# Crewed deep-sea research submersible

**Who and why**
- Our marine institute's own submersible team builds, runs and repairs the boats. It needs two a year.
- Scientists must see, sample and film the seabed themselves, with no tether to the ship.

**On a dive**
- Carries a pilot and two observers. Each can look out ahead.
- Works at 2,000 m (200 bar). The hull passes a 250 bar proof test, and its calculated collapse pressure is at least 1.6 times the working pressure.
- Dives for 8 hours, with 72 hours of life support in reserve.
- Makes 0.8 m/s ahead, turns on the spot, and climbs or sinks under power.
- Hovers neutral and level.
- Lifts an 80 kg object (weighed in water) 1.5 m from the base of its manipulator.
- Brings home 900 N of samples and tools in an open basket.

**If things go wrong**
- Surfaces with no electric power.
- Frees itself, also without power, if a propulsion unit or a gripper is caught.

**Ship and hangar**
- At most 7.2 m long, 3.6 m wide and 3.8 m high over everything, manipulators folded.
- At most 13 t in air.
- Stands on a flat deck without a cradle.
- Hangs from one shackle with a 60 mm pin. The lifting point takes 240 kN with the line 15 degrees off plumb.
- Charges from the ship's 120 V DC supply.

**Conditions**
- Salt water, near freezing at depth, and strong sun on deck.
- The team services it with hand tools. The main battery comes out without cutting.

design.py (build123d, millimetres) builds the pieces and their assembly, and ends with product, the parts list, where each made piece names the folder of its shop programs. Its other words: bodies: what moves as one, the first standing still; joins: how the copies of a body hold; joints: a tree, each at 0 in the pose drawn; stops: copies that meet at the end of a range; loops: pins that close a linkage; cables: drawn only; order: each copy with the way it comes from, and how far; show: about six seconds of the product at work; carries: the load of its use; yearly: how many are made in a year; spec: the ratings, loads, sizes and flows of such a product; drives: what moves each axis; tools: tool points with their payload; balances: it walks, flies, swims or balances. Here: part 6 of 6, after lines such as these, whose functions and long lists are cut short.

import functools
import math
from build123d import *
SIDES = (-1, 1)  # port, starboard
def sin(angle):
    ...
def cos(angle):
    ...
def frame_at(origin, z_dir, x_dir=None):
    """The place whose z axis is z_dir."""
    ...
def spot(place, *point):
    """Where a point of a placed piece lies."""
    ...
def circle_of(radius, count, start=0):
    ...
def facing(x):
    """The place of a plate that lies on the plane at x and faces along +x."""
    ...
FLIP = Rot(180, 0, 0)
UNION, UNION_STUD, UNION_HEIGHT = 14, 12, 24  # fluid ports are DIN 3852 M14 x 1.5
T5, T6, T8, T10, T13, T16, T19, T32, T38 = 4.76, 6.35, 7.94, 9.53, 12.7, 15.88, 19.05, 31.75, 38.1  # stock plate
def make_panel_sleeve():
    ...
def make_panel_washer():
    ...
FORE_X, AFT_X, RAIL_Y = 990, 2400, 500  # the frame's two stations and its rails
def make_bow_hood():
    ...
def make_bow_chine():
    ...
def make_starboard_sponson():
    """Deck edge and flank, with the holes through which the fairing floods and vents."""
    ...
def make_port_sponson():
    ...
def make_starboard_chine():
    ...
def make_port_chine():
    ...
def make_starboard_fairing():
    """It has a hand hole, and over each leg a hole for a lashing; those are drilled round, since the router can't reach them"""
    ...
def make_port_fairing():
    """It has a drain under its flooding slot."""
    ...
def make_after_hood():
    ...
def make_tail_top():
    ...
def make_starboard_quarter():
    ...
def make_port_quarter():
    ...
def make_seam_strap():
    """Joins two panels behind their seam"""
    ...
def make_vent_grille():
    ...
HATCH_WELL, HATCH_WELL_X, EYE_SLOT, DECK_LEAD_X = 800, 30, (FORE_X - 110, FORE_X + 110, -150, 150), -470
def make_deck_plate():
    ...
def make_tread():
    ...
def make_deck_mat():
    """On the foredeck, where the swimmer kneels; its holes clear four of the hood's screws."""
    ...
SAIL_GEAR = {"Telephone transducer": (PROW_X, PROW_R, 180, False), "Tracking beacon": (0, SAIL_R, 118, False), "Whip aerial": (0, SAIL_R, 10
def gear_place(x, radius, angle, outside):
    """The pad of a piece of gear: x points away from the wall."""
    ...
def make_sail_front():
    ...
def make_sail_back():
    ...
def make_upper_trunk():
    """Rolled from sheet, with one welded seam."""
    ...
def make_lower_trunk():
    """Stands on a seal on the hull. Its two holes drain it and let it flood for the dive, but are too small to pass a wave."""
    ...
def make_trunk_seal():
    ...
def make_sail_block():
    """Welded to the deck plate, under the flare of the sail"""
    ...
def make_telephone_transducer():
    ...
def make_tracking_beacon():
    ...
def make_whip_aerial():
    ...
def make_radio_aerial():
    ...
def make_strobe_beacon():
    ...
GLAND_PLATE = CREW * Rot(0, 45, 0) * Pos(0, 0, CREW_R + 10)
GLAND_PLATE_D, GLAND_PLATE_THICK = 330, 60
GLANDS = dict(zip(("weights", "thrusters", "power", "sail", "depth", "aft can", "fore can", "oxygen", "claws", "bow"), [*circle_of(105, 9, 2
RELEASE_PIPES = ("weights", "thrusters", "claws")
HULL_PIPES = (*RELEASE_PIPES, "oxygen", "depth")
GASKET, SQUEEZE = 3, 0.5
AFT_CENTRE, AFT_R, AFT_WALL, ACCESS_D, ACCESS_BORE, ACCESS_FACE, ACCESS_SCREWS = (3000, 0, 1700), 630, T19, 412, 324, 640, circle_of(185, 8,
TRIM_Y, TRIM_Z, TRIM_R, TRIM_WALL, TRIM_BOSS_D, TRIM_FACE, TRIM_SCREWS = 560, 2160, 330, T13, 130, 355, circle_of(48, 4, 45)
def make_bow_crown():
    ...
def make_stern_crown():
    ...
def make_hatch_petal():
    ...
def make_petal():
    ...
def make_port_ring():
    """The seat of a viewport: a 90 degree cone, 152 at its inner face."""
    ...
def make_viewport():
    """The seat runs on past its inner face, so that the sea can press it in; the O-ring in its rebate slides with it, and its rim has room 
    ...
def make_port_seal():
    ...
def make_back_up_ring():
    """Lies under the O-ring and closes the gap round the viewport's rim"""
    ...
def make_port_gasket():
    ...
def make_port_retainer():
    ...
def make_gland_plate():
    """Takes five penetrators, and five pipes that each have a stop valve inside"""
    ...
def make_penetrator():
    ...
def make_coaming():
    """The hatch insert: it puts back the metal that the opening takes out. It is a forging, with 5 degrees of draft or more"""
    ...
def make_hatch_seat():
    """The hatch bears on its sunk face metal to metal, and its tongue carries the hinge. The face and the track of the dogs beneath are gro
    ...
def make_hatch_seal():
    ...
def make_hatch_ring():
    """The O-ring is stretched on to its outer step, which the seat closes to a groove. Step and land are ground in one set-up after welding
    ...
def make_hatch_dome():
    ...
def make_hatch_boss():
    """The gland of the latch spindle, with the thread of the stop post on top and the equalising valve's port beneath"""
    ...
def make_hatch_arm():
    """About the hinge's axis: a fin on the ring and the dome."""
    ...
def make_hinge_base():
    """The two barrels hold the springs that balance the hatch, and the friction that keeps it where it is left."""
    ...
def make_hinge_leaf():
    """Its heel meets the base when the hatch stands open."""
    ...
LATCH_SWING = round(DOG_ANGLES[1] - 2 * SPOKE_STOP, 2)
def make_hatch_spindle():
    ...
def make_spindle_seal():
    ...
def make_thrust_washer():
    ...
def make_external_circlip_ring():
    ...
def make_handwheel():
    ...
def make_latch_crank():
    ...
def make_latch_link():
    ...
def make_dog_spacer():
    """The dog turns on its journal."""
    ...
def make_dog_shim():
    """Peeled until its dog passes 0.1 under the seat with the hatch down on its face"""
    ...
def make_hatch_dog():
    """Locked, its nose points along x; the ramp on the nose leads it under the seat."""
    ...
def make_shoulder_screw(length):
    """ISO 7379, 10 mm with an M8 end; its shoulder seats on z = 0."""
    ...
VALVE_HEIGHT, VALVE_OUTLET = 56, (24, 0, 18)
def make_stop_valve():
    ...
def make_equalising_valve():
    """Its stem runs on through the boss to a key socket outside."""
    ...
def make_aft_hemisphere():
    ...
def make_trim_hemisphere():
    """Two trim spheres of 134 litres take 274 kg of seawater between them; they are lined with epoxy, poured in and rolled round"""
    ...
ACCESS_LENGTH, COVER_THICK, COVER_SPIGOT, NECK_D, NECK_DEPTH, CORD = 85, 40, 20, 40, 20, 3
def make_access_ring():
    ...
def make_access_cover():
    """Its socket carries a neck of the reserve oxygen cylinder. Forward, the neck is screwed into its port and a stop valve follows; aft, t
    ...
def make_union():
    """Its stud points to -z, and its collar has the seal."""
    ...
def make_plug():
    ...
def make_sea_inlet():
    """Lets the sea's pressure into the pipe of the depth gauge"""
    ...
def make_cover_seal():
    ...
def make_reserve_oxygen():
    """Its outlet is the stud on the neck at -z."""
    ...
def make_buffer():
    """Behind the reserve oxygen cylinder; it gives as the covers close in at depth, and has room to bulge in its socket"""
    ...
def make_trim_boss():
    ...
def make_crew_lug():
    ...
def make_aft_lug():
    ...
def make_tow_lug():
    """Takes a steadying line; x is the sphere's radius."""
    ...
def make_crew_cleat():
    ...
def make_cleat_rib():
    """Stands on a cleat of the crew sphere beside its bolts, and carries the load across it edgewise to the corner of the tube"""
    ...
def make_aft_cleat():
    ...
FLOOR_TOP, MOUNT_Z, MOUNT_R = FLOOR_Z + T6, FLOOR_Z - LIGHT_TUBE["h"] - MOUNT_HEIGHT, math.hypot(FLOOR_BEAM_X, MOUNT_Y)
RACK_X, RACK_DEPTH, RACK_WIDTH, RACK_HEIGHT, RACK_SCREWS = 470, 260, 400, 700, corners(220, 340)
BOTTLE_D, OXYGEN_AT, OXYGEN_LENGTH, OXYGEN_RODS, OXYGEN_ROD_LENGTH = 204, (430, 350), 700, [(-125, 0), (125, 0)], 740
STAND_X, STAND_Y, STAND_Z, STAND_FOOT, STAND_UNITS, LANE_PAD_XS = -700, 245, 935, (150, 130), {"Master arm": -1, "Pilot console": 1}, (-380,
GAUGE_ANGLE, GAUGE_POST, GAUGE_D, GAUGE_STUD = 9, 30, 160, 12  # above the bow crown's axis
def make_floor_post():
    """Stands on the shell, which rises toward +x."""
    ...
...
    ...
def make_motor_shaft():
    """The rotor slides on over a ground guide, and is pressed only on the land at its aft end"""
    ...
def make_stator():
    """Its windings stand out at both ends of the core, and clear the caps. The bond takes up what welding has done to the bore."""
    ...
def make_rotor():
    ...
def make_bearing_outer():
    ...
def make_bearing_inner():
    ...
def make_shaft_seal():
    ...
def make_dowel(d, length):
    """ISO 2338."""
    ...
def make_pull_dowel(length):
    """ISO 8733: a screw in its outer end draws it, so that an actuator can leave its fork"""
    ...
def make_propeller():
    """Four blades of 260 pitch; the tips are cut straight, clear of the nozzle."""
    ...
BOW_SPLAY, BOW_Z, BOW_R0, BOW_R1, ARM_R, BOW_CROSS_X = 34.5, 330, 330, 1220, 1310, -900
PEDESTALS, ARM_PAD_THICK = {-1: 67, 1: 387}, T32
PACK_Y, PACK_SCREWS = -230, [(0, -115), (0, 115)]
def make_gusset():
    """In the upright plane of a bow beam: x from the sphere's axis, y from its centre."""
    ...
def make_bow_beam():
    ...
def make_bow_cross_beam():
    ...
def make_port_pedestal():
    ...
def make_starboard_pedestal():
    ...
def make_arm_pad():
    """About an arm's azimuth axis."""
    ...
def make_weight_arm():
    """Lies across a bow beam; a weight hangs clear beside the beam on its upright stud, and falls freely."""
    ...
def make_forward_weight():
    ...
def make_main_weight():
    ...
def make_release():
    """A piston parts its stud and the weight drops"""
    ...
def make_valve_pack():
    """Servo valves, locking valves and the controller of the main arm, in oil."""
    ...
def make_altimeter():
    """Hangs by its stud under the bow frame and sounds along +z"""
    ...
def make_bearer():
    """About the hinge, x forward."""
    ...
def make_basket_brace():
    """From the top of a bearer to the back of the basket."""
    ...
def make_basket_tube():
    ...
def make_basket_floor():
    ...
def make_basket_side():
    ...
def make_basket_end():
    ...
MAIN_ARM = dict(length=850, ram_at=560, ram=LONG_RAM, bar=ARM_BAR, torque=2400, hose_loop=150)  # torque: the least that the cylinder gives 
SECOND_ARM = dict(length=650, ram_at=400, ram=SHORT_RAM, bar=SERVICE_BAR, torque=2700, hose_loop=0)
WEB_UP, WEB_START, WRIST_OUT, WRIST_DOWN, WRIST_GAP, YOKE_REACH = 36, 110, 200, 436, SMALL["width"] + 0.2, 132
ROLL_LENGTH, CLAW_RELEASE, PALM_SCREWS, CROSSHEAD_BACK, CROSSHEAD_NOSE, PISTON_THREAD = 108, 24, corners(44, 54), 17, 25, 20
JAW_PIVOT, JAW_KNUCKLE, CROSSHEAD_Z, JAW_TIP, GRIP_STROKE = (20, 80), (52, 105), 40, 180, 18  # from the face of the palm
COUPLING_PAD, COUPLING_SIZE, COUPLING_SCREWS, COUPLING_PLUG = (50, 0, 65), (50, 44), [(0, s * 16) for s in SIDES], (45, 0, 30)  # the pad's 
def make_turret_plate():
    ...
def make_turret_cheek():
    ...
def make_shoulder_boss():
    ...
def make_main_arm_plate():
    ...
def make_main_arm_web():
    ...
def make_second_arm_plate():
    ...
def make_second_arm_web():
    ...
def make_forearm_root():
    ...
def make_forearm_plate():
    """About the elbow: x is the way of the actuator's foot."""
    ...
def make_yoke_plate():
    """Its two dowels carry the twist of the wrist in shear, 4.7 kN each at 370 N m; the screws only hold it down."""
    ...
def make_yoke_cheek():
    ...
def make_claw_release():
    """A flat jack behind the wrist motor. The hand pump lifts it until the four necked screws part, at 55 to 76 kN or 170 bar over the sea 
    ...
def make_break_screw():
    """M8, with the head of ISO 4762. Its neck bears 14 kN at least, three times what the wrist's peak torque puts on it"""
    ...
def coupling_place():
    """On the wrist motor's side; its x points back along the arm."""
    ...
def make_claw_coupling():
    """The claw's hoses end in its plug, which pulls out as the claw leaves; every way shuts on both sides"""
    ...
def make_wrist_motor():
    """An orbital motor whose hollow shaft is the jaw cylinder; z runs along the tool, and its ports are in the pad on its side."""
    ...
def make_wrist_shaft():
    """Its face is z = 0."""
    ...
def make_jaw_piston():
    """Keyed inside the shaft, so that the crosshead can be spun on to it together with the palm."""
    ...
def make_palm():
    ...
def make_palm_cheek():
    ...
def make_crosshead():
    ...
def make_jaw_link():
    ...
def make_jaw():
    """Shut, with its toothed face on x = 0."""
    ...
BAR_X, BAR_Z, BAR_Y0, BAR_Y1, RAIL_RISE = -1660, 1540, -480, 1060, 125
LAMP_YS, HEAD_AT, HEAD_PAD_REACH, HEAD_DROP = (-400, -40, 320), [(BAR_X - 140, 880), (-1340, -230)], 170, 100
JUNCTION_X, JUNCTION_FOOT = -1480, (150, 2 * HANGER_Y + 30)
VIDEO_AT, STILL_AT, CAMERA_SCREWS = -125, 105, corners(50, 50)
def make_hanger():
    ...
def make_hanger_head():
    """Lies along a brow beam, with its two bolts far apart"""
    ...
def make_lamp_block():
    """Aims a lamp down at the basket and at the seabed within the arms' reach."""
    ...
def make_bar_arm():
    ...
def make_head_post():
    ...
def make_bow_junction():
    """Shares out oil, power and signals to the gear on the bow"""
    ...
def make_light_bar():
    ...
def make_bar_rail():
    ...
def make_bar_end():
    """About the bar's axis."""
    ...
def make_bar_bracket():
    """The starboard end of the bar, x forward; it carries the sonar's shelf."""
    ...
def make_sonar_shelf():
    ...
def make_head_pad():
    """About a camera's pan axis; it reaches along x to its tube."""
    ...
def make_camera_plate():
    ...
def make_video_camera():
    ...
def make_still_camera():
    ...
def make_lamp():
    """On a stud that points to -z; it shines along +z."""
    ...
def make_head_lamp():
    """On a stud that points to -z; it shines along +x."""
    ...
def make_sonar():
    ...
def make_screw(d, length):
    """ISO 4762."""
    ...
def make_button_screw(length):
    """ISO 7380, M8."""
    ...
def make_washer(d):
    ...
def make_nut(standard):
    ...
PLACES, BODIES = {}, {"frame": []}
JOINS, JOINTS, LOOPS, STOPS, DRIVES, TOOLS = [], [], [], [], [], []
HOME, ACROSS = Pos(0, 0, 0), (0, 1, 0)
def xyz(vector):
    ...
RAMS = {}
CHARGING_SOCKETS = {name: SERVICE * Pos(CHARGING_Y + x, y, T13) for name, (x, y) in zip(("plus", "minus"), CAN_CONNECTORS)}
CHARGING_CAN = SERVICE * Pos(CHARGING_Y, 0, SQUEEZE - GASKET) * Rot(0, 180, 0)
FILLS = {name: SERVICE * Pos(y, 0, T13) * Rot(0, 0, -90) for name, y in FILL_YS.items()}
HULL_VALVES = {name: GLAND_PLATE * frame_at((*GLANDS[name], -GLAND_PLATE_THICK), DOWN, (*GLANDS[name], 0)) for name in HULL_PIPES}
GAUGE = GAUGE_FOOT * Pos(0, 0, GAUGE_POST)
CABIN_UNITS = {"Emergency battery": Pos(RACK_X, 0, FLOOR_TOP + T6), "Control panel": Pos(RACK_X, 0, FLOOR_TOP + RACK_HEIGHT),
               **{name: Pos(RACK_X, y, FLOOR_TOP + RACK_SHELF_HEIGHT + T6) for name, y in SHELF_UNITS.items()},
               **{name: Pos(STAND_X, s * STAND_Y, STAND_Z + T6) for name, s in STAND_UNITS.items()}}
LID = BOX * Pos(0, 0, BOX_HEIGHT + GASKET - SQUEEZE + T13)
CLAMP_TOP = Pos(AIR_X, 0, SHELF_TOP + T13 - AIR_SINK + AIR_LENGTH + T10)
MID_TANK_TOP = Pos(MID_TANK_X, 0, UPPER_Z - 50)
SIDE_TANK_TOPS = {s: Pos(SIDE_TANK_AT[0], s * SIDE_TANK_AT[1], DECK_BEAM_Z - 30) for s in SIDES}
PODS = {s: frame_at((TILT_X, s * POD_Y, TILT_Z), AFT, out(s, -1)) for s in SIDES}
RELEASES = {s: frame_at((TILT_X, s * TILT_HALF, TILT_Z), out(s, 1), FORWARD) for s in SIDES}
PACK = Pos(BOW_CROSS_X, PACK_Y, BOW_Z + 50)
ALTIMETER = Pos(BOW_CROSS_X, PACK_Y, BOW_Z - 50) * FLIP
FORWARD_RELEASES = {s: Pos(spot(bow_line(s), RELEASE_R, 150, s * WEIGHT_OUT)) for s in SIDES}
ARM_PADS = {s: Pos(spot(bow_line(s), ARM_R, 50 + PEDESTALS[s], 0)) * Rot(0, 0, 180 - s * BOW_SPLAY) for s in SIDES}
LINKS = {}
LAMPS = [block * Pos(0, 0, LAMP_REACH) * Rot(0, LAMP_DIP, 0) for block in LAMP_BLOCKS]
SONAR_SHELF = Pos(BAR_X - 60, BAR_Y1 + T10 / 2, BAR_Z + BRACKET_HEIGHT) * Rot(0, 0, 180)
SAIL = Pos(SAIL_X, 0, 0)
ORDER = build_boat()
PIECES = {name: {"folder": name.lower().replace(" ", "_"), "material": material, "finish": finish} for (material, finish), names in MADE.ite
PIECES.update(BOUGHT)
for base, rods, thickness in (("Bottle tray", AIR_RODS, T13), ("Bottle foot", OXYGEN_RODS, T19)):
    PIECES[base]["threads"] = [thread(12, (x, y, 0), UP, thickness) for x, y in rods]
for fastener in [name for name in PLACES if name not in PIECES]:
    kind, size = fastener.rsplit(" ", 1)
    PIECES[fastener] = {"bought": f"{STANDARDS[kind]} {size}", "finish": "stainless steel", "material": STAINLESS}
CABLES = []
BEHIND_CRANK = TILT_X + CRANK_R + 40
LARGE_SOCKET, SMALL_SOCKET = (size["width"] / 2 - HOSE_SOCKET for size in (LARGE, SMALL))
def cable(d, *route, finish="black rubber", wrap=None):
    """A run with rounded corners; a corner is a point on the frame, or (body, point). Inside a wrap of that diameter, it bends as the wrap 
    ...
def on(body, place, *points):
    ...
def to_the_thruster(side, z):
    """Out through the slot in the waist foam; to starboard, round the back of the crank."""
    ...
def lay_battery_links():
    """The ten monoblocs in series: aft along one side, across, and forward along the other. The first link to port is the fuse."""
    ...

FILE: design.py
def lay_power():
    for (x, y), reach, slot, rise in zip(LID_CONNECTORS, (290, 200), (168, 130), (1360, 1460)):
        z = LID.position.Z + 30
        cable(12, *on("battery", LID, (x + POWER_BODY / 2, y, 30), (x + reach, y, 30)), (BOX_X + x + reach, slot, z), (rise, slot, z), (rise, slot, 1450), (rise, 225, 1450), finish="red rubber" if y > 0 else "black rubber")
    cable(12, (2600, 380, LOWER_Z - 50), (2600, 380, 1050), (2420, 400, 1360), (2310, 400, 1360), (2230, 490, 1360), (1400, 490, 1360), (1400, 435, 1360))
    cable(14, (1495, 330, 1480), (1540, 330, 1480))
    cable(14, (1460, 330, 1583), (1460, 330, 1870), (1650, -330, 1870), (1650, -330, 1773))
    cable(14, (1420, 225, 1540), (1420, 95, 1540))
    seat = MOTOR_PORTS["Motor connector"][-1]
    for s in SIDES:
        cable(14, (1420, 20 + s * 30, 1683), (1420, 20 + s * 30, 1820), *to_the_thruster(s, 1820), (1000, s * 840, 1815), (960, s * 1080, 1730), *on("tilt", PODS[s], (220, 0, CONNECTOR_Z - 25), (170, 0, CONNECTOR_Z), (seat + POWER_HEIGHT, 0, CONNECTOR_Z)))
        for (y, z), finish in zip(circle_of(4, 4), ("black rubber", "red rubber", "blue rubber", "grey plastic")):  # three phases, and the Hall sensors
            cable(4, *on("tilt", PODS[s], (seat - UNION_STUD, y, CONNECTOR_Z + z + 4), (WINDING_D / 2, y, CONNECTOR_Z + z + 4)), finish=finish)


RESERVE_OUTLET = on("frame", frame_at(AFT_CENTRE, FORWARD, ACROSS) * Pos(0, 0, ACCESS_FACE + COVER_THICK), VALVE_OUTLET, (70, 0, VALVE_OUTLET[2]))
CAN_TOP = SHELF_TOP + T13 + GASKET - SQUEEZE + CAN_HEIGHT + UNION_HEIGHT


def gland(name, inside=False):
    """The start of a run from one end of a penetrator, or from a pipe's union outside or its stop valve inside."""
    x, y = GLANDS[name]
    if inside and name in HULL_PIPES:
        return on("frame", HULL_VALVES[name], VALVE_OUTLET, (60, 0, VALVE_OUTLET[2]), (60, 0, 160))
    heights = (-GLAND_PLATE_THICK - 28, -220) if inside else (UNION_HEIGHT if name in HULL_PIPES else 60, 120)
    return on("frame", GLAND_PLATE, *[(x, y, z) for z in heights])


def lay_signals():
    cable(12, *gland("power"), (875, 230, 2120), (890, 280, 1970), (1280, 330, 1900), (1280, 330, 1583))
    for name, (x, y), offset in zip(("fore can", "aft can"), CAN_AT, (0, 40)):
        cable(8, *gland(name), (875, -230 - offset, 2130), (890, -260 - offset, 1970), (x - 35, y, 1900), (x - 35, y, CAN_TOP))
        cable(8, (x + 35, y, CAN_TOP), (x + 35, y, 1550), (x + 32, -355, 1550), (x + 32, -355, 1493))
        board, roof = Pos(x, y, SHELF_TOP + T13 + BOARD_STAND + 1.6), GASKET - SQUEEZE + CAN_DEPTH - BOARD_STAND - 1.6
        for socket, connector in (("supply", 0), ("commands", 0), ("coils", 1)):
            (u, v), (p, q) = CAN_CONNECTORS[connector], BOARD_SOCKETS[socket]
            q -= 0 if socket == "supply" else 12
            cable(2, *on("frame", board, (u, v, roof), (u, v, 29), (p, q, 19 if socket == "supply" else 12), (p, q, 2)), finish="red rubber" if socket == "supply" else "grey plastic")
    round_the_trunk = [(475 * cos(a), 475 * sin(a), DECK_BEAM_Z) for a in range(40, 161, 15)]
    prow = [*gland("sail"), (700, 230, 2440), (430, 230, 2440), *round_the_trunk, (DECK_LEAD_X, 0, DECK_BEAM_Z), (DECK_LEAD_X, 0, 2620), (-412, 0, 2690), (-412, 0, 2950)]
    cable(6, *prow, *on("frame", SAIL * gear_place(*SAIL_GEAR["Telephone transducer"]), (60, 0, -130), (60, 0, -70)))
    for name, side, reach, radius in (("Tracking beacon", 1, 45, 22.5), ("Radio aerial", -1, 35, 13)):
        cable(6, *prow, (-412, side * 60, 3110), *on("frame", SAIL * gear_place(*SAIL_GEAR[name]), (reach + 20, -side * 140, -50), (reach, -side * radius, -50)))
    for name, (x, y) in GLANDS.items():
        if name not in (*RELEASE_PIPES, "depth"):
            cable(6 if name == "oxygen" else 12, *gland(name, True), (RACK_X + 0.8 * x, y, 1880), (RACK_X + 0.8 * x, y, 1796), finish="copper" if name == "oxygen" else "black rubber")
    for (x, y), finish in zip(EMERGENCY_POSTS, ("black rubber", "red rubber")):
        post = FLOOR_TOP + T6 + EMERGENCY_POST_TOP
        cable(8, (570, y, 1600), (640, y, 1600), (640, y, post + 32), (RACK_X + x, y, post + 32), (RACK_X + x, y, post), finish=finish)
    cable(8, (370, -50, 1530), (300, -50, 1530), *on("frame", CABIN_UNITS["Scrubber"], (-170, 0, 285), (-60, 0, 285)))
    for name, s in STAND_UNITS.items():
        under_the_bench = [(315, s * 225, 1450), (315, s * 225, 1000), (318, s * 280, 830), (-520, s * 280, 830)]
        cable(8, (370, s * 95, 1530), (315, s * 95, 1530), *under_the_bench, *on("frame", CABIN_UNITS[name], (120, s * 35, 60), (50, s * 35, 60)))
    rim = GAUGE_D / 2 - 3
    cable(6, *on("frame", GAUGE, (0, -rim, 20), (0, -240, 50)), *on("frame", CABIN_UNITS["Pilot console"], (-110, 0, 330), (-110, 0, 150), (-50, 0, 150)))
    cable(6, *on("frame", PACK, (60, 50, 60), (110, 50, 60)), *on("frame", ALTIMETER, (110, 0, 45), (28, 0, 45)))


def lay_pipes():
    cable(16, (1580, -370, 1720), (1435, -400, 1720), (1435, -400, 1413))
    cable(12, (1390, -400, 1413), (1390, -400, 1560), (1470, -495, 1560), (1600, -495, 1400), (2230, -495, 1400), (2310, -400, 1400), (2420, -380, 1360), (2560, -100, 1060), *on("shift barrel", RAMS["shift"], (115, 0, 58), (38, 0, 58)))
    cable(12, (1345, -400, 1413), (1345, -400, 1780), (1650, 0, 1800), (1650, 0, 1703))
    cable(12, (1300, -400, 1413), (1300, -400, 1610), *on("tilt barrel", RAMS["tilt"], (100, 0, 243), (38, 0, 243)))
    cable(8, (1105, -400, 1370), (1020, -400, 1370), (1000, -380, 1100), (FORE_X, 0, 1030), (FORE_X, 0, 940))
    cable(8, *gland("weights"), (880, 170, 2120), (895, 230, 1975), (1250, 100, 1965), (1255, -400, 1800), (1255, -400, 1413), finish="stainless steel")
    for s in SIDES:
        to_the_shaft = [(875, 200, 2120), (895, 250, 1975), (1000, 250, 1900), (1000, s * 380, 1880), (1165, s * 440, 1890), (1165, s * RAIL_Y, 1840), (1165, s * 700, 1840), (1010, s * 830, 1835), (1000, s * 950, 1780)]
        cable(8, *gland("thrusters"), *to_the_shaft, *on("tilt", RELEASES[s], (90, 0, RELEASE_BODY / 2), (SOCKET_D / 2 + 8, 0, RELEASE_BODY / 2)))
    for name, y in zip(RELEASE_PIPES, (0, 16, -16)):
        cable(8, *gland(name, True), (690, 135 + y, 1800), *on("frame", CABIN_UNITS["Hand pump"], (220, y, 60), (55, y, 60)), finish="stainless steel")
    round_the_cabin = [(760 * cos(a), -760 * sin(a), 2040) for a in range(60, 141, 20)]
    cable(6, *gland("depth", True), *round_the_cabin, *on("frame", GAUGE, (0, 240, 50), (0, GAUGE_D / 2 - 3, 20)), finish="stainless steel")
    cable(6, *RESERVE_OUTLET, (2290, -420, 1860), (2180, -420, 1975), (900, -340, 1980), (880, -300, 2130), *gland("oxygen")[::-1], finish="copper")


def lay_service_lines():
    """From the backs of the two panels, under the aft sphere and over the end of the shelf."""
    to_the_compensator = [(2230, 490, 1335), (1094, 490, 1335), (1094, 248, 1335)]
    posts, unions = -POWER_TERMINAL - 12, -BULKHEAD_SHANK - UNION_HEIGHT
    runs = [(12, "red rubber", CHARGING_SOCKETS["plus"], posts, [(2230, 490, 1385), (1440, 490, 1385), (1440, 435, 1385)]),
            (12, "black rubber", CHARGING_SOCKETS["minus"], posts, [(2230, 490, 1410), (1470, 490, 1410), (1470, 435, 1410)]),
            (6, "stainless steel", FILLS["air"], unions, [(2300, 400, 1700), (2270, 55, CLAMP_TOP.position.Z + 20), (AIR_X + 50, 55, CLAMP_TOP.position.Z + 20)]),
            (6, "black rubber", CHARGING_CAN * Pos(*CAN_UNION, 0) * FLIP, -CAN_HEIGHT - UNION_HEIGHT, to_the_compensator),
            (6, "stainless steel", FILLS["oil"], unions, to_the_compensator)]
    for k, (d, finish, place, start, end) in enumerate(runs):
        cable(d, *on("frame", place, (0, 0, start), (0, 0, -190)), (2812, place.position.Y, 1010), (2600, 355 - 15 * k, 1030), (2420, 375 - 15 * k, 1340), (2310, 400, 1385 + 12 * k), *end, finish=finish)
    to_port = [(2820, FILL_YS["oxygen"], 1010), (2600, -310, 1030), (2420, -330, 1340), (2302, -300, 1420), (2302, 70, 1440)]
    cable(6, *on("frame", FILLS["oxygen"], (0, 0, unions), (0, 0, -180)), *to_port, *RESERVE_OUTLET[::-1], finish="copper")


def lay_ballast():
    """The seawater pipes follow the crew sphere to the trim spheres, and dip to their bottoms."""
    face = TRIM_X + TRIM_FACE
    for s in SIDES:
        round_the_hull = [(PIPE_R * cos(a), s * PIPE_R * sin(a), PIPE_Z) for a in range(40, 121, 20)]
        cable(8, (1650, s * 55, 1650), (1650, s * 150, 1650), (1650, s * 150, 1930), (1100, s * 400, 1940), (880, s * 420, 1960), *round_the_hull, (-570, s * TRIM_Y, TRIM_Z), (face + UNION_HEIGHT, s * TRIM_Y, TRIM_Z), finish="stainless steel")
        bottom = TRIM_Z - TRIM_R + TRIM_WALL + 3
        cable(8, *[(x, s * TRIM_Y, height) for x, height in ((face - UNION_STUD, TRIM_Z), (face - 160, TRIM_Z), (TRIM_X, bottom))])


def lay_air():
    z = CLAMP_TOP.position.Z + 38
    for x, y in AIR_BOTTLES:
        inboard = -math.copysign(1, y)
        run = [(x, y + inboard * (BOTTLE_D - 10), 38)] if abs(y) > BOTTLE_D else [(x, -inboard * 45, 38), (math.copysign(50, x), -inboard * 45, 38)]
        cable(6, *on("frame", CLAMP_TOP, (x, y + inboard * 16, 38), *run), finish="stainless steel")
    for s, top in SIDE_TANK_TOPS.items():
        valve = on("frame", top, (0, -s * 170, 30), (0, -s * VALVE_D / 2, 30))
        cable(10, (AIR_X + 50, s * 20, z), (2260, s * 20, z), (2260, s * 450, z), (2260, s * 450, 2330), (1735, s * 450, 2330), (1735, s * 566, 2484), (1200, s * 566, 2484), *valve)
    cable(10, (AIR_X + 50, 0, z), (2235, 0, z), (2235, 0, UPPER_Z - 20), *on("frame", MID_TANK_TOP, (FLOOD_PITCH + VALVE_D / 2, 0, 30)))
    cable(6, (AIR_X - 50, 0, z), (1830, 0, z), (1800, -250, 1900), (1240, -400, 1860), (1240, -400, 1413))


def lay_compensation():
    (x, outer), (_, y) = MACHINERY["Compensator"][1]
    top = SHELF_TOP + 250
    cable(8, (x, outer + 60, 1420), (x, outer + 100, 1420), (1225, outer + 100, 1420))
    for u, v, z in [(u + CAN_UNION[0], v + CAN_UNION[1], CAN_TOP) for u, v in CAN_AT] + [(1205, -400, 1413)]:
        cable(8, (x + 20, y, top), (x + 20, y, 1630), (u, v, 1630), (u, v, z))
    for s, start in zip(SIDES, (y, outer)):
        lead = [(x - 20, start, top), (x - 20, start, 1670), (BEHIND_CRANK, start, 1797)]
        union = on("tilt", PODS[s] * Rot(0, 0, OIL_ANGLE), (190, 0, CONNECTOR_Z), (MOTOR_PORTS["Breakaway coupling"][-1] + BREAKAWAY_HEIGHT, 0, CONNECTOR_Z))
        cable(8, *lead, *to_the_thruster(s, 1797), (980, s * 830, 1797), (975, s * 1080, 1755), *union)

def lay_bow_looms():
    bundle = [(1165, -400, 1635), (1150, -700, 1635), (750, -860, 1645), (370, -995, 1645), (80, -1088, 1645), (-130, -1075, 1545), (-515, -940, 1430), (-780, -750, 1350), (-980, -470, 1420), (-1150, -260, 1625), (JUNCTION_X, -260, 1625), (JUNCTION_X, -75, 1625)]
    spiral = [(1220, -400, 1690), (1140, -620, 1500), (900, -850, 1495), (380, -986, 1495), (80, -1096, 1495), (-130, -1080, 1440), (-241, -1025, 1233), (-275, -930, 980), (-310, -770, 750), (-520, -590, 700), (-600, -300, 600), (-700, PACK_Y, 520), (BOW_CROSS_X + 60, PACK_Y, 520)]
    cable(36, (1165, -400, 1413), *bundle)
    cable(36, (1650, 330, 1773), (1650, 330, 1930), (1240, -250, 1930), *spiral, finish="light grey plastic")
    cable(12, (1320, 300, 1583), (1320, 300, 1880), (1200, -250, 1880), *bundle, wrap=36)
    for name, d, offset in (("bow", 12, 0), ("claws", 8, 25)):
        for loom in (bundle, spiral):
            cable(d, *gland(name), (875, -175 - offset, 2120), (890, -200 - offset, 1965), (1190, -300, 1900 - offset), *loom, wrap=36)
    for release in FORWARD_RELEASES.values():
        end = on("frame", release, (160, 0, 60), (30, 0, 60))
        cable(12, (-740, -775, 1340), (-670, -830, 1180), (-540, -830, 980), (-425, -790, 843), (-300, -640, 620), *([(-170, -200, 380), (-170, 200, 380)] if release.position.Y > 0 else []), *end)
    fore = JUNCTION_X - 70
    cable(14, (JUNCTION_X + 30, 75, 1610), (JUNCTION_X + 30, 300, 1610), (-1050, 850, 1400), (-930, 900, 900), *on("frame", ARM_PADS[1], (0, -110, -130), (0, 0, -130), (0, 0, ARM_PAD_THICK + HOSE_SOCKET)))
    cable(14, (BOW_CROSS_X, PACK_Y - 95, 560), (BOW_CROSS_X, -480, 560), *on("frame", ARM_PADS[-1], (0, -120, 0), (0, -120, -110), (0, 0, -110), (0, 0, ARM_PAD_THICK + HOSE_SOCKET)))
    cable(12, (JUNCTION_X + 70, 0, 1610), (-1130, 0, 1610), (-1120, 230, 1350), (-1050, 230, 800), *on("lift barrel", RAMS["lift"], (130, 0, 58), (38, 0, 58)))
    for y, lamp in zip(LAMP_YS, LAMPS):
        cable(8, (fore, 0, 1610), (BAR_X + 50, 0, 1610), (BAR_X + 20, y, 1610), (BAR_X - 130, y, 1610), *on("frame", lamp, (-90, 0, 55), (-34, 0, 55)))
    along_bar = [(JUNCTION_X - 30, 75, 1610), (JUNCTION_X - 30, 200, 1610), (BAR_X + 45, 330, 1610), (BAR_X + 45, 800, 1610)]
    cable(8, *along_bar, (BAR_X + 45, 960, 1710), *on("frame", SONAR_SHELF, (0, 110, 55), (0, 40, 55)))
    cable(8, *along_bar, (BAR_X + 45, 960, 1710), *on("frame", SONAR_SHELF, (160, 110, 65), (160, 42, 65)))
    cable(12, *along_bar, *on("frame", LINKS["starboard camera pan"], (-90, 0, 40), (-85, 0, 150), (0, 0, 150), (0, 0, SMALL_SOCKET)))
    cable(12, (JUNCTION_X + 50, -75, 1670), (JUNCTION_X + 50, -150, 1670), *on("frame", LINKS["port camera pan"], (0, 0, 170), (0, 0, SMALL_SOCKET)))
    for name, feed in (("starboard camera", along_bar[:3] + [(BAR_X + 60, 700, 1600), (BAR_X + 60, 740, 1330)]), ("port camera", [(fore + 20, -75, 1670), (fore + 20, -370, 1670), (-1400, -440, 1330)])):
        pan, head = LINKS[f"{name} pan"], LINKS[f"{name} tilt"] * facing(SMALL["foot"])
        cable(10, *on(f"{name} yoke", pan, (0, -50, 0), (0, -115, 0), (YOKE_REACH, -115, 0), (YOKE_REACH, -SMALL_SOCKET, 0)))
        cable(8, *feed, *on(name, head, (VIDEO_AT - 70, 170, 20), (VIDEO_AT - 70, 170, 240), (VIDEO_AT, 150, 300), (VIDEO_AT, 75, 300)))
        cable(8, *on(name, head, (VIDEO_AT, -75, 220), (VIDEO_AT, -120, 220), (STILL_AT, -120, 220), (STILL_AT, -50, 220)))


def lay_arm(name, sizes):
    turret, upper, fore, wrist = (LINKS[f"{name} {link}"] for link in ("turret", "upper arm", "forearm", "wrist"))
    cable(12, *on(f"{name} turret", turret, (0, 70, 50), (0, 160, 50), (150, 160, 60)), *on(f"{name} barrel", RAMS[name], (0, -150, 90), (0, -30, 90)))
    cable(12, *on(f"{name} turret", turret, (0, 70, 100), (0, 150, 100), (-sizes["hose_loop"], 150, 260)), *on(f"{name} upper arm", upper, (200, 150, 0), (sizes["length"], 150, 0), (sizes["length"], LARGE_SOCKET, 0)))
    cable(10, *on(f"{name} forearm", fore, (70, 30, 50), (70, 30, 110), (200, 110, 110), (WRIST_OUT, 110, -WRIST_DOWN), (WRIST_OUT, SMALL_SOCKET, -WRIST_DOWN)))
    if f"{name} wrist yaw" in LINKS:
        cable(10, *on(f"{name} wrist", wrist, (0, 50, 0), (0, 110, 0), (YOKE_REACH, 110, 0), (YOKE_REACH, SMALL_SOCKET, 0)))
    body, pad = f"{name} yaw case" if f"{name} wrist yaw" in LINKS else f"{name} wrist", LINKS[f"{name} hand"]
    plug = spot(Pos(0, 0, CLAW_RELEASE) * coupling_place(), *COUPLING_PLUG)
    cable(8, *on(body, pad, (50, 0, -25), (plug.X, 0, -25), plug))
    cable(6, *on(body, pad, (50, 20, -10), (80, 20, -10), (80, 80, CLAW_RELEASE / 2), (0, 80, CLAW_RELEASE / 2), (0, 52, CLAW_RELEASE / 2)))


lay_battery_links()
lay_power()
lay_signals()
lay_pipes()
lay_service_lines()
lay_ballast()
lay_air()
lay_compensation()
lay_bow_looms()
lay_arm("main", MAIN_ARM)
lay_arm("second", SECOND_ARM)


def copies(name, piece):
    return [place * piece for place in PLACES[name]]


if __name__ == "__main__":
    assembly = Compound(children=[
        *copies("Outrigger", make_outrigger()),  # Outrigger
        *copies("Lower rail", make_lower_rail()),  # Lower rail
        *copies("Cross beam", make_cross_beam()),  # Cross beam
        *copies("Steel lug", make_steel_lug()),  # Steel lug
        *copies("Fore post", make_fore_post()),  # Fore post
        *copies("Aft post", make_aft_post()),  # Aft post
        *copies("Battery guide", make_battery_guide()),  # Battery guide
        *copies("Shelf beam", make_shelf_beam()),  # Shelf beam
        *copies("Shelf", make_shelf()),  # Shelf
        *copies("Raker", make_raker()),  # Raker
        *copies("Diagonal tab", make_diagonal_tab()),  # Diagonal tab
        *copies("Upper rail", make_upper_rail()),  # Upper rail
        *copies("Aft beam", make_aft_beam()),  # Aft beam
        *copies("Lifting beam", make_lifting_beam()),  # Lifting beam
        *copies("Lifting eye", make_lifting_eye()),  # Lifting eye
        *copies("Eye rib", make_eye_rib()),  # Eye rib
        *copies("Walkway post", make_walkway_post()),  # Walkway post
        *copies("Walkway beam", make_walkway_beam()),  # Walkway beam
        *copies("Service panel", make_service_panel()),  # Service panel
        *copies("Oxygen panel", make_oxygen_panel()),  # Oxygen panel
        *copies("Deck beam", make_deck_beam()),  # Deck beam
        *copies("Long deck beam", make_long_deck_beam()),  # Long deck beam
        *copies("Brow beam", make_brow_beam()),  # Brow beam
        *copies("Trim bracket", make_trim_bracket()),  # Trim bracket
        *copies("Crew cleat", make_crew_cleat()),  # Crew cleat
        *copies("Cleat rib", make_cleat_rib()),  # Cleat rib
        *copies("Aft cleat", make_aft_cleat()),  # Aft cleat
        *copies("Fore stay", make_fore_stay()),  # Fore stay
        *copies("Aft stay", make_aft_stay()),  # Aft stay
        *copies("Fore bilge stay", make_fore_bilge_stay()),  # Fore bilge stay
        *copies("Aft bilge stay", make_aft_bilge_stay()),  # Aft bilge stay
        *copies("Leg head", make_leg_head()),  # Leg head
        *copies("Leg brace", make_leg_brace()),  # Leg brace
        *copies("Leg", make_leg()),  # Leg
        *copies("Leg strut", make_leg_strut()),  # Leg strut
        *copies("Leg web", make_leg_web()),  # Leg web
        *copies("Skid", make_skid()),  # Skid
        *copies("Skid tie", make_skid_tie()),  # Skid tie
        *copies("Skid shoe", make_skid_shoe()),  # Skid shoe
        *copies("Anode", make_anode()),  # Anode
        *copies("Power connector", make_power_connector()),  # Power connector
        *copies("Charging can", make_charging_can()),  # Charging can
        *copies("Cable gland", make_cable_gland()),  # Cable gland
        *copies("Bulkhead fitting", make_bulkhead_fitting()),  # Bulkhead fitting
        *copies("Oil coupling", make_oil_coupling()),  # Oil coupling
        *copies("Oxygen valve", make_oxygen_valve()),  # Oxygen valve
        *copies("Stop valve", make_stop_valve()),  # Stop valve
        *copies("Main weight", make_main_weight()),  # Main weight
        *copies("Release", make_release()),  # Release
        *copies("Middle tank", make_middle_tank()),  # Middle tank
        *copies("Tank insert", make_tank_insert()),  # Tank insert
        *copies("Vent valve", make_vent_valve()),  # Vent valve
        *copies("Nut M20", make_nut("ISO4032 M20")),  # Nut M20
        *copies("Screw M10x120", make_screw(10, 120)),  # Screw M10x120
        *copies("Beam sleeve 11", make_beam_sleeve(FRAME_TUBE)),  # Beam sleeve 11
        *copies("Beam sleeve 9", make_beam_sleeve(DECK_TUBE)),  # Beam sleeve 9
        *copies("Beam washer", make_beam_washer()),  # Beam washer
        *copies("Screw M10x30", make_screw(10, 30)),  # Screw M10x30
        *copies("Side tank", make_side_tank()),  # Side tank
        *copies("Screw M10x25", make_screw(10, 25)),  # Screw M10x25
        *copies("Tilt shaft", make_tilt_shaft()),  # Tilt shaft
        *copies("Crank", make_crank()),  # Crank
        *copies("Shaft collar", make_shaft_collar()),  # Shaft collar
        *copies("Bearing block", make_bearing_block()),  # Bearing block
        *copies("Screw M12x100", make_screw(12, 100)),  # Screw M12x100
        *copies("Short cylinder barrel", make_short_barrel()),  # Short cylinder barrel
        *copies("Short cylinder rod", make_short_rod()),  # Short cylinder rod
        *copies("Clevis pin", make_clevis_pin()),  # Clevis pin
        *copies("Lock nut M16", make_nut("ISO7040 M16")),  # Lock nut M16
        *copies("Ballast pump", make_ballast_pump()),  # Ballast pump
        *copies("Screw M10x20", make_screw(10, 20)),  # Screw M10x20
        *copies("Motor controller", make_motor_controller()),  # Motor controller
        *copies("Compensator", make_compensator()),  # Compensator
        *copies("Power unit", make_power_unit()),  # Power unit
        *copies("Arm power unit", make_arm_power_unit()),  # Arm power unit
        *copies("Contactor box", make_contactor_box()),  # Contactor box
        *copies("Valve manifold", make_valve_manifold()),  # Valve manifold
        *copies("Can base", make_can_base()),  # Can base
        *copies("Board spacer", make_board_spacer()),  # Board spacer
        *copies("Valve driver", make_valve_driver()),  # Valve driver
        *copies("Screw M3x16", make_screw(3, 16)),  # Screw M3x16
        *copies("Can gasket", make_can_gasket()),  # Can gasket
        *copies("Can cover", make_can_cover()),  # Can cover
        *copies("Wet connector", make_wet_connector()),  # Wet connector
        *copies("Union", make_union()),  # Union
        *copies("Screw M8x35", make_screw(8, 35)),  # Screw M8x35
        *copies("Bottle tray", make_bottle_tray()),  # Bottle tray
        *copies("Tie rod", make_tie_rod()),  # Tie rod
        *copies("Air bottle", make_air_bottle()),  # Air bottle
        *copies("Bottle clamp", make_bottle_clamp()),  # Bottle clamp
        *copies("Lock nut M12", make_nut("ISO7040 M12")),  # Lock nut M12
        *copies("Blow valve", make_blow_valve()),  # Blow valve
        *copies("Screw M8x20", make_screw(8, 20)),  # Screw M8x20
        *copies("Diagonal", make_diagonal()),  # Diagonal
        *copies("Screw M16x30", make_screw(16, 30)),  # Screw M16x30
        *copies("Petal", make_petal()),  # Petal
        *copies("Floor post", make_floor_post()),  # Floor post
        *copies("Hatch petal", make_hatch_petal()),  # Hatch petal
        *copies("Bow crown", make_bow_crown()),  # Bow crown
        *copies("Gauge post", make_gauge_post()),  # Gauge post
        *copies("Stand post", make_stand_post()),  # Stand post
        *copies("Stand plate", make_stand_plate()),  # Stand plate
        *copies("Stern crown", make_stern_crown()),  # Stern crown
        *copies("Port ring", make_port_ring()),  # Port ring
        *copies("Gland plate", make_gland_plate()),  # Gland plate
        *copies("Coaming", make_coaming()),  # Coaming
        *copies("Hatch seat", make_hatch_seat()),  # Hatch seat
        *copies("Crew lug", make_crew_lug()),  # Crew lug
        *copies("Tow lug", make_tow_lug()),  # Tow lug
        *copies("Gusset", make_gusset()),  # Gusset
        *copies("Viewport", make_viewport()),  # Viewport
        *copies("Back-up ring", make_back_up_ring()),  # Back-up ring
        *copies("Port seal", make_port_seal()),  # Port seal
        *copies("Port gasket", make_port_gasket()),  # Port gasket
        *copies("Port retainer", make_port_retainer()),  # Port retainer
        *copies("Penetrator", make_penetrator()),  # Penetrator
        *copies("Sea inlet", make_sea_inlet()),  # Sea inlet
        *copies("Nut M24", make_nut("ISO4032 M24")),  # Nut M24
        *copies("Trunk seal", make_trunk_seal()),  # Trunk seal
        *copies("Rubber mount", make_rubber_mount()),  # Rubber mount
        *copies("Floor beam", make_floor_beam()),  # Floor beam
        *copies("Screw M10x16", make_screw(10, 16)),  # Screw M10x16
        *copies("Side floor", make_side_floor()),  # Side floor
        *copies("Bench", make_bench()),  # Bench
        *copies("Bottle foot", make_bottle_foot()),  # Bottle foot
        *copies("Cabin floor", make_cabin_floor()),  # Cabin floor
        *copies("Button screw M8x16", make_button_screw(16)),  # Button screw M8x16
        *copies("Rack foot", make_rack_foot()),  # Rack foot
        *copies("Rack side", make_rack_side()),  # Rack side
        *copies("Rack shelf", make_rack_shelf()),  # Rack shelf
        *copies("Rack top", make_rack_top()),  # Rack top
        *copies("Screw M6x12", make_screw(6, 12)),  # Screw M6x12
        *copies("Long tie rod", make_long_tie_rod()),  # Long tie rod
        *copies("Oxygen bottle", make_oxygen_bottle()),  # Oxygen bottle
        *copies("Neck plate", make_neck_plate()),  # Neck plate
        *copies("Depth gauge", make_depth_gauge()),  # Depth gauge
        *copies("Emergency battery", make_emergency_battery()),  # Emergency battery
        *copies("Screw M6x16", make_screw(6, 16)),  # Screw M6x16
        *copies("Control panel", make_control_panel()),  # Control panel
        *copies("Scrubber", make_scrubber()),  # Scrubber
        *copies("Master arm", make_master_arm()),  # Master arm
        *copies("Pilot console", make_pilot_console()),  # Pilot console
        *copies("Hand pump", make_hand_pump()),  # Hand pump
        *copies("Cushion", make_cushion()),  # Cushion
        *copies("Screw M20x90", make_screw(20, 90)),  # Screw M20x90
        *copies("Hatch seal", make_hatch_seal()),  # Hatch seal
        *copies("Hatch ring", make_hatch_ring()),  # Hatch ring
        *copies("Hatch dome", make_hatch_dome()),  # Hatch dome
        *copies("Hatch boss", make_hatch_boss()),  # Hatch boss
        *copies("Hatch arm", make_hatch_arm()),  # Hatch arm
        *copies("Equalising valve", make_equalising_valve()),  # Equalising valve
        *copies("Hatch hinge base", make_hinge_base()),  # Hatch hinge base
        *copies("Hatch hinge leaf", make_hinge_leaf()),  # Hatch hinge leaf
        *copies("Hatch spindle", make_hatch_spindle()),  # Hatch spindle
        *copies("Thrust washer", make_thrust_washer()),  # Thrust washer
        *copies("Spindle seal", make_spindle_seal()),  # Spindle seal
        *copies("Circlip", make_external_circlip_ring()),  # Circlip
        *copies("Latch crank", make_latch_crank()),  # Latch crank
        *copies("Dowel 6x60", make_dowel(6, 60)),  # Dowel 6x60
        *copies("Dog shim", make_dog_shim()),  # Dog shim
        *copies("Dog spacer", make_dog_spacer()),  # Dog spacer
        *copies("Hatch dog", make_hatch_dog()),  # Hatch dog
        *copies("Washer M12", make_washer(12)),  # Washer M12
        *copies("Screw M12x45", make_screw(12, 45)),  # Screw M12x45
        *copies("Latch link", make_latch_link()),  # Latch link
        *copies("Link screw", make_shoulder_screw(10)),  # Link screw
        *copies("Handwheel", make_handwheel()),  # Handwheel
        *copies("Dowel 6x40", make_dowel(6, 40)),  # Dowel 6x40
        *copies("Stop post", make_shoulder_screw(30)),  # Stop post
        *copies("Screw M12x30", make_screw(12, 30)),  # Screw M12x30
        *copies("Screw M12x40", make_screw(12, 40)),  # Screw M12x40
        *copies("Box floor", make_box_floor()),  # Box floor
        *copies("Box side", make_box_side()),  # Box side
        *copies("Box end", make_box_end()),  # Box end
        *copies("Box rib", make_box_rib()),  # Box rib
        *copies("Runner pad", make_runner_pad()),  # Runner pad
        *copies("Alloy lug", make_alloy_lug()),  # Alloy lug
        *copies("Monobloc", make_monobloc()),  # Monobloc
        *copies("Cell buffer", make_cell_buffer()),  # Cell buffer
        *copies("Packer", make_packer()),  # Packer
        *copies("Main fuse", make_main_fuse()),  # Main fuse
        *copies("Box gasket", make_box_gasket()),  # Box gasket
        *copies("Box lid", make_box_lid()),  # Box lid
        *copies("Screw M6x25", make_screw(6, 25)),  # Screw M6x25
        *copies("Bladder", make_bladder()),  # Bladder
        *copies("Runner liner", make_runner_liner()),  # Runner liner
        *copies("Runner", make_runner()),  # Runner
        *copies("Screw M12x70", make_screw(12, 70)),  # Screw M12x70
        *copies("Long cylinder barrel", make_long_barrel()),  # Long cylinder barrel
        *copies("Long cylinder rod", make_long_rod()),  # Long cylinder rod
        *copies("Auxiliary battery", make_auxiliary_battery()),  # Auxiliary battery
        *copies("Aft hemisphere", make_aft_hemisphere()),  # Aft hemisphere
        *copies("Access ring", make_access_ring()),  # Access ring
        *copies("Aft lug", make_aft_lug()),  # Aft lug
        *copies("Access cover", make_access_cover()),  # Access cover
        *copies("Cover seal", make_cover_seal()),  # Cover seal
        *copies("Reserve oxygen", make_reserve_oxygen()),  # Reserve oxygen
        *copies("Screw M12x60", make_screw(12, 60)),  # Screw M12x60
        *copies("Buffer", make_buffer()),  # Buffer
        *copies("Plug", make_plug()),  # Plug
        *copies("Screw M20x65", make_screw(20, 65)),  # Screw M20x65
        *copies("Light bar", make_light_bar()),  # Light bar
        *copies("Bar arm", make_bar_arm()),  # Bar arm
        *copies("Hanger", make_hanger()),  # Hanger
        *copies("Hanger head", make_hanger_head()),  # Hanger head
        *copies("Lamp block", make_lamp_block()),  # Lamp block
        *copies("Bar end", make_bar_end()),  # Bar end
        *copies("Bar bracket", make_bar_bracket()),  # Bar bracket
        *copies("Bar rail", make_bar_rail()),  # Bar rail
        *copies("Sonar shelf", make_sonar_shelf()),  # Sonar shelf
        *copies("Head post", make_head_post()),  # Head post
        *copies("Head pad", make_head_pad()),  # Head pad
        *copies("Bow junction", make_bow_junction()),  # Bow junction
        *copies("Lamp", make_lamp()),  # Lamp
        *copies("Small actuator shaft", make_small_shaft()),  # Small actuator shaft
        *copies("Small actuator case", make_small_case()),  # Small actuator case
        *copies("Dowel 10x24", make_pull_dowel(24)),  # Dowel 10x24
        *copies("Screw M8x30", make_screw(8, 30)),  # Screw M8x30
        *copies("Yoke plate", make_yoke_plate()),  # Yoke plate
        *copies("Yoke cheek", make_yoke_cheek()),  # Yoke cheek
        *copies("Screw M8x25", make_screw(8, 25)),  # Screw M8x25
        *copies("Camera plate", make_camera_plate()),  # Camera plate
        *copies("Video camera", make_video_camera()),  # Video camera
        *copies("Still camera", make_still_camera()),  # Still camera
        *copies("Screw M10x140", make_screw(10, 140)),  # Screw M10x140
        *copies("Lock nut M10", make_nut("ISO7040 M10")),  # Lock nut M10
        *copies("Bow beam", make_bow_beam()),  # Bow beam
        *copies("Bow cross beam", make_bow_cross_beam()),  # Bow cross beam
        *copies("Port pedestal", make_port_pedestal()),  # Port pedestal
        *copies("Arm pad", make_arm_pad()),  # Arm pad
        *copies("Weight arm", make_weight_arm()),  # Weight arm
        *copies("Starboard pedestal", make_starboard_pedestal()),  # Starboard pedestal
        *copies("Tall lug", make_tall_lug()),  # Tall lug
        *copies("Valve pack", make_valve_pack()),  # Valve pack
        *copies("Altimeter", make_altimeter()),  # Altimeter
        *copies("Bearer", make_bearer()),  # Bearer
        *copies("Basket tube", make_basket_tube()),  # Basket tube
        *copies("Basket floor", make_basket_floor()),  # Basket floor
        *copies("Basket side", make_basket_side()),  # Basket side
        *copies("Basket end", make_basket_end()),  # Basket end
        *copies("Basket brace", make_basket_brace()),  # Basket brace
        *copies("Pivot sleeve", make_pivot_sleeve()),  # Pivot sleeve
        *copies("Large actuator shaft", make_large_shaft()),  # Large actuator shaft
        *copies("Large actuator case", make_large_case()),  # Large actuator case
        *copies("Turret plate", make_turret_plate()),  # Turret plate
        *copies("Turret cheek", make_turret_cheek()),  # Turret cheek
        *copies("Shoulder boss", make_shoulder_boss()),  # Shoulder boss
        *copies("Second arm web", make_second_arm_web()),  # Second arm web
        *copies("Arm lug", make_arm_lug()),  # Arm lug
        *copies("Second arm plate", make_second_arm_plate()),  # Second arm plate
        *copies("Shoulder pin", make_shoulder_pin()),  # Shoulder pin
        *copies("Dowel 10x32", make_pull_dowel(32)),  # Dowel 10x32
        *copies("Screw M12x35", make_screw(12, 35)),  # Screw M12x35
        *copies("Forearm root", make_forearm_root()),  # Forearm root
        *copies("Forearm plate", make_forearm_plate()),  # Forearm plate
        *copies("Claw release", make_claw_release()),  # Claw release
        *copies("Wrist motor", make_wrist_motor()),  # Wrist motor
        *copies("Wrist motor shaft", make_wrist_shaft()),  # Wrist motor shaft
        *copies("Jaw piston", make_jaw_piston()),  # Jaw piston
        *copies("Break screw", make_break_screw()),  # Break screw
        *copies("Claw coupling", make_claw_coupling()),  # Claw coupling
        *copies("Palm", make_palm()),  # Palm
        *copies("Palm cheek", make_palm_cheek()),  # Palm cheek
        *copies("Crosshead", make_crosshead()),  # Crosshead
        *copies("Jaw", make_jaw()),  # Jaw
        *copies("Jaw link", make_jaw_link()),  # Jaw link
        *copies("Jaw pin", make_jaw_pin()),  # Jaw pin
        *copies("Lock nut M8", make_nut("ISO7040 M8")),  # Lock nut M8
        *copies("Dowel 10x50", make_pull_dowel(50)),  # Dowel 10x50
        *copies("Screw M12x50", make_screw(12, 50)),  # Screw M12x50
        *copies("Main arm web", make_main_arm_web()),  # Main arm web
        *copies("Main arm plate", make_main_arm_plate()),  # Main arm plate
        *copies("Screw M20x140", make_screw(20, 140)),  # Screw M20x140
        *copies("Forward weight", make_forward_weight()),  # Forward weight
        *copies("Trim hemisphere", make_trim_hemisphere()),  # Trim hemisphere
        *copies("Trim boss", make_trim_boss()),  # Trim boss
        *copies("Bow foam", make_bow_foam()),  # Bow foam
        *copies("Port tail foam", make_port_tail_foam()),  # Port tail foam
        *copies("Port waist foam", make_port_waist_foam()),  # Port waist foam
        *copies("Washer M10", make_washer(10)),  # Washer M10
        *copies("Screw M10x80", make_screw(10, 80)),  # Screw M10x80
        *copies("Port sponson foam", make_port_sponson_foam()),  # Port sponson foam
        *copies("Starboard tail foam", make_starboard_tail_foam()),  # Starboard tail foam
        *copies("Starboard waist foam", make_starboard_waist_foam()),  # Starboard waist foam
        *copies("Starboard sponson foam", make_starboard_sponson_foam()),  # Starboard sponson foam
        *copies("Port fairing", make_port_fairing()),  # Port fairing
        *copies("Seam strap", make_seam_strap()),  # Seam strap
        *copies("Washer M8", make_washer(8)),  # Washer M8
        *copies("Button screw M8x20", make_button_screw(20)),  # Button screw M8x20
        *copies("Button screw M8x25", make_button_screw(25)),  # Button screw M8x25
        *copies("Panel sleeve", make_panel_sleeve()),  # Panel sleeve
        *copies("Panel washer", make_panel_washer()),  # Panel washer
        *copies("Starboard fairing", make_starboard_fairing()),  # Starboard fairing
        *copies("Tail top", make_tail_top()),  # Tail top
        *copies("Port quarter", make_port_quarter()),  # Port quarter
        *copies("Starboard quarter", make_starboard_quarter()),  # Starboard quarter

        *copies("After hood", make_after_hood()),  # After hood
        *copies("Port sponson", make_port_sponson()),  # Port sponson
        *copies("Port chine", make_port_chine()),  # Port chine
        *copies("Vent grille", make_vent_grille()),  # Vent grille
        *copies("Screw M4x12", make_screw(4, 12)),  # Screw M4x12
        *copies("Starboard sponson", make_starboard_sponson()),  # Starboard sponson
        *copies("Starboard chine", make_starboard_chine()),  # Starboard chine
        *copies("Bow hood", make_bow_hood()),  # Bow hood
        *copies("Bow chine", make_bow_chine()),  # Bow chine
        *copies("Button screw M8x30", make_button_screw(30)),  # Button screw M8x30
        *copies("Sonar", make_sonar()),  # Sonar
        *copies("Head lamp", make_head_lamp()),  # Head lamp
        *copies("Deck plate", make_deck_plate()),  # Deck plate
        *copies("Lower trunk", make_lower_trunk()),  # Lower trunk
        *copies("Upper trunk", make_upper_trunk()),  # Upper trunk
        *copies("Sail block", make_sail_block()),  # Sail block
        *copies("Tread", make_tread()),  # Tread
        *copies("Deck mat", make_deck_mat()),  # Deck mat
        *copies("Motor housing", make_motor_housing()),  # Motor housing
        *copies("Vane", make_vane()),  # Vane
        *copies("Duct ring", make_duct_ring()),  # Duct ring
        *copies("Nozzle", make_nozzle()),  # Nozzle
        *copies("Shaft socket", make_shaft_socket()),  # Shaft socket
        *copies("Stator", make_stator()),  # Stator
        *copies("Motor connector", make_motor_connector()),  # Motor connector
        *copies("Breakaway coupling", make_breakaway_coupling()),  # Breakaway coupling
        *copies("Nose cap", make_nose_cap()),  # Nose cap
        *copies("Cap seal", make_cap_seal()),  # Cap seal
        *copies("Tail cap", make_tail_cap()),  # Tail cap
        *copies("Wave washer", make_wave_washer_washer()),  # Wave washer
        *copies("Nose anode", make_nose_anode()),  # Nose anode
        *copies("Shaft seal", make_shaft_seal()),  # Shaft seal
        *copies("Motor shaft", make_motor_shaft()),  # Motor shaft
        *copies("Bearing retainer", make_bearing_retainer()),  # Bearing retainer
        *copies("Rotor", make_rotor()),  # Rotor
        *copies("Bearing inner ring", make_bearing_inner()),  # Bearing inner ring
        *copies("Bearing outer ring", make_bearing_outer()),  # Bearing outer ring
        *copies("Propeller", make_propeller()),  # Propeller
        *copies("Drive pin", make_dowel(8, 60)),  # Drive pin
        *copies("Screw M5x20", make_screw(5, 20)),  # Screw M5x20
        *copies("Thruster release", make_thruster_release()),  # Thruster release
        *copies("Sail front", make_sail_front()),  # Sail front
        *copies("Telephone transducer", make_telephone_transducer()),  # Telephone transducer
        *copies("Tracking beacon", make_tracking_beacon()),  # Tracking beacon
        *copies("Whip aerial", make_whip_aerial()),  # Whip aerial
        *copies("Radio aerial", make_radio_aerial()),  # Radio aerial
        *copies("Strobe beacon", make_strobe_beacon()),  # Strobe beacon
        *copies("Sail back", make_sail_back()),  # Sail back
    ])

product = {
    "name": "Class research submersible",
    "yearly": 2,
    "pieces": PIECES,
    "bodies": BODIES,
    "joins": JOINS,
    "joints": JOINTS,
    "loops": LOOPS,
    "stops": STOPS,
    "drives": DRIVES,
    "tools": TOOLS,
    "balances": True,
    "carries": [{"on": ["Basket floor-1"], "newtons": 900}, {"on": ["Deck plate-1"], "newtons": 2000}, {"on": ["Walkway beam-1"], "newtons": 1000}, {"on": ["Cabin floor-1"], "newtons": 1000}],
    "cables": CABLES,
    "order": ORDER,
    "show": [
        {"move": {"hatch latch": -LATCH_SWING, "port propeller": 720, "starboard propeller": 720, "battery shift": -100}, "seconds": 1},
        {"move": {"thruster tilt": 90, "port propeller": 1440, "starboard propeller": 1440, "basket lift": -12, "main azimuth": 25, "main shoulder": -45, "starboard camera pan": 35, "port camera tilt": 25}, "seconds": 1.2},
        {"move": {"main elbow": 75, "main wrist pitch": -20, "main wrist yaw": 20, "main jaw": -GRIP_STROKE, "second azimuth": -55, "starboard camera tilt": 30, "port camera pan": 20}, "seconds": 1.2},
        {"move": {"main shoulder": -62, "main wrist roll": 180, "second elbow": 70, "second wrist pitch": -50, "second shoulder": 8, "second jaw": -GRIP_STROKE}, "seconds": 1},
        {"move": {"main jaw": 0, "second jaw": 0, "second wrist roll": 90}, "seconds": 0.5},
        {"move": {"main shoulder": -30, "main azimuth": -12, "main elbow": 75, "main wrist yaw": 0, "port camera pan": 0, "thruster tilt": 0, "battery shift": 0}, "seconds": 1.2},
    ],
    # The lifting eye takes twice the boat's weight, with the line 15 degrees off plumb.
    "spec": {"size": [6100, 3200, 3350], "grams": 11800000, "volts": 120, "loads": [{"on": "Lifting eye-1", "newtons": 240000, "way": xyz((0, sin(15), cos(15)))}, {"in": "Bow crown-1", "bar": 200}]},
}
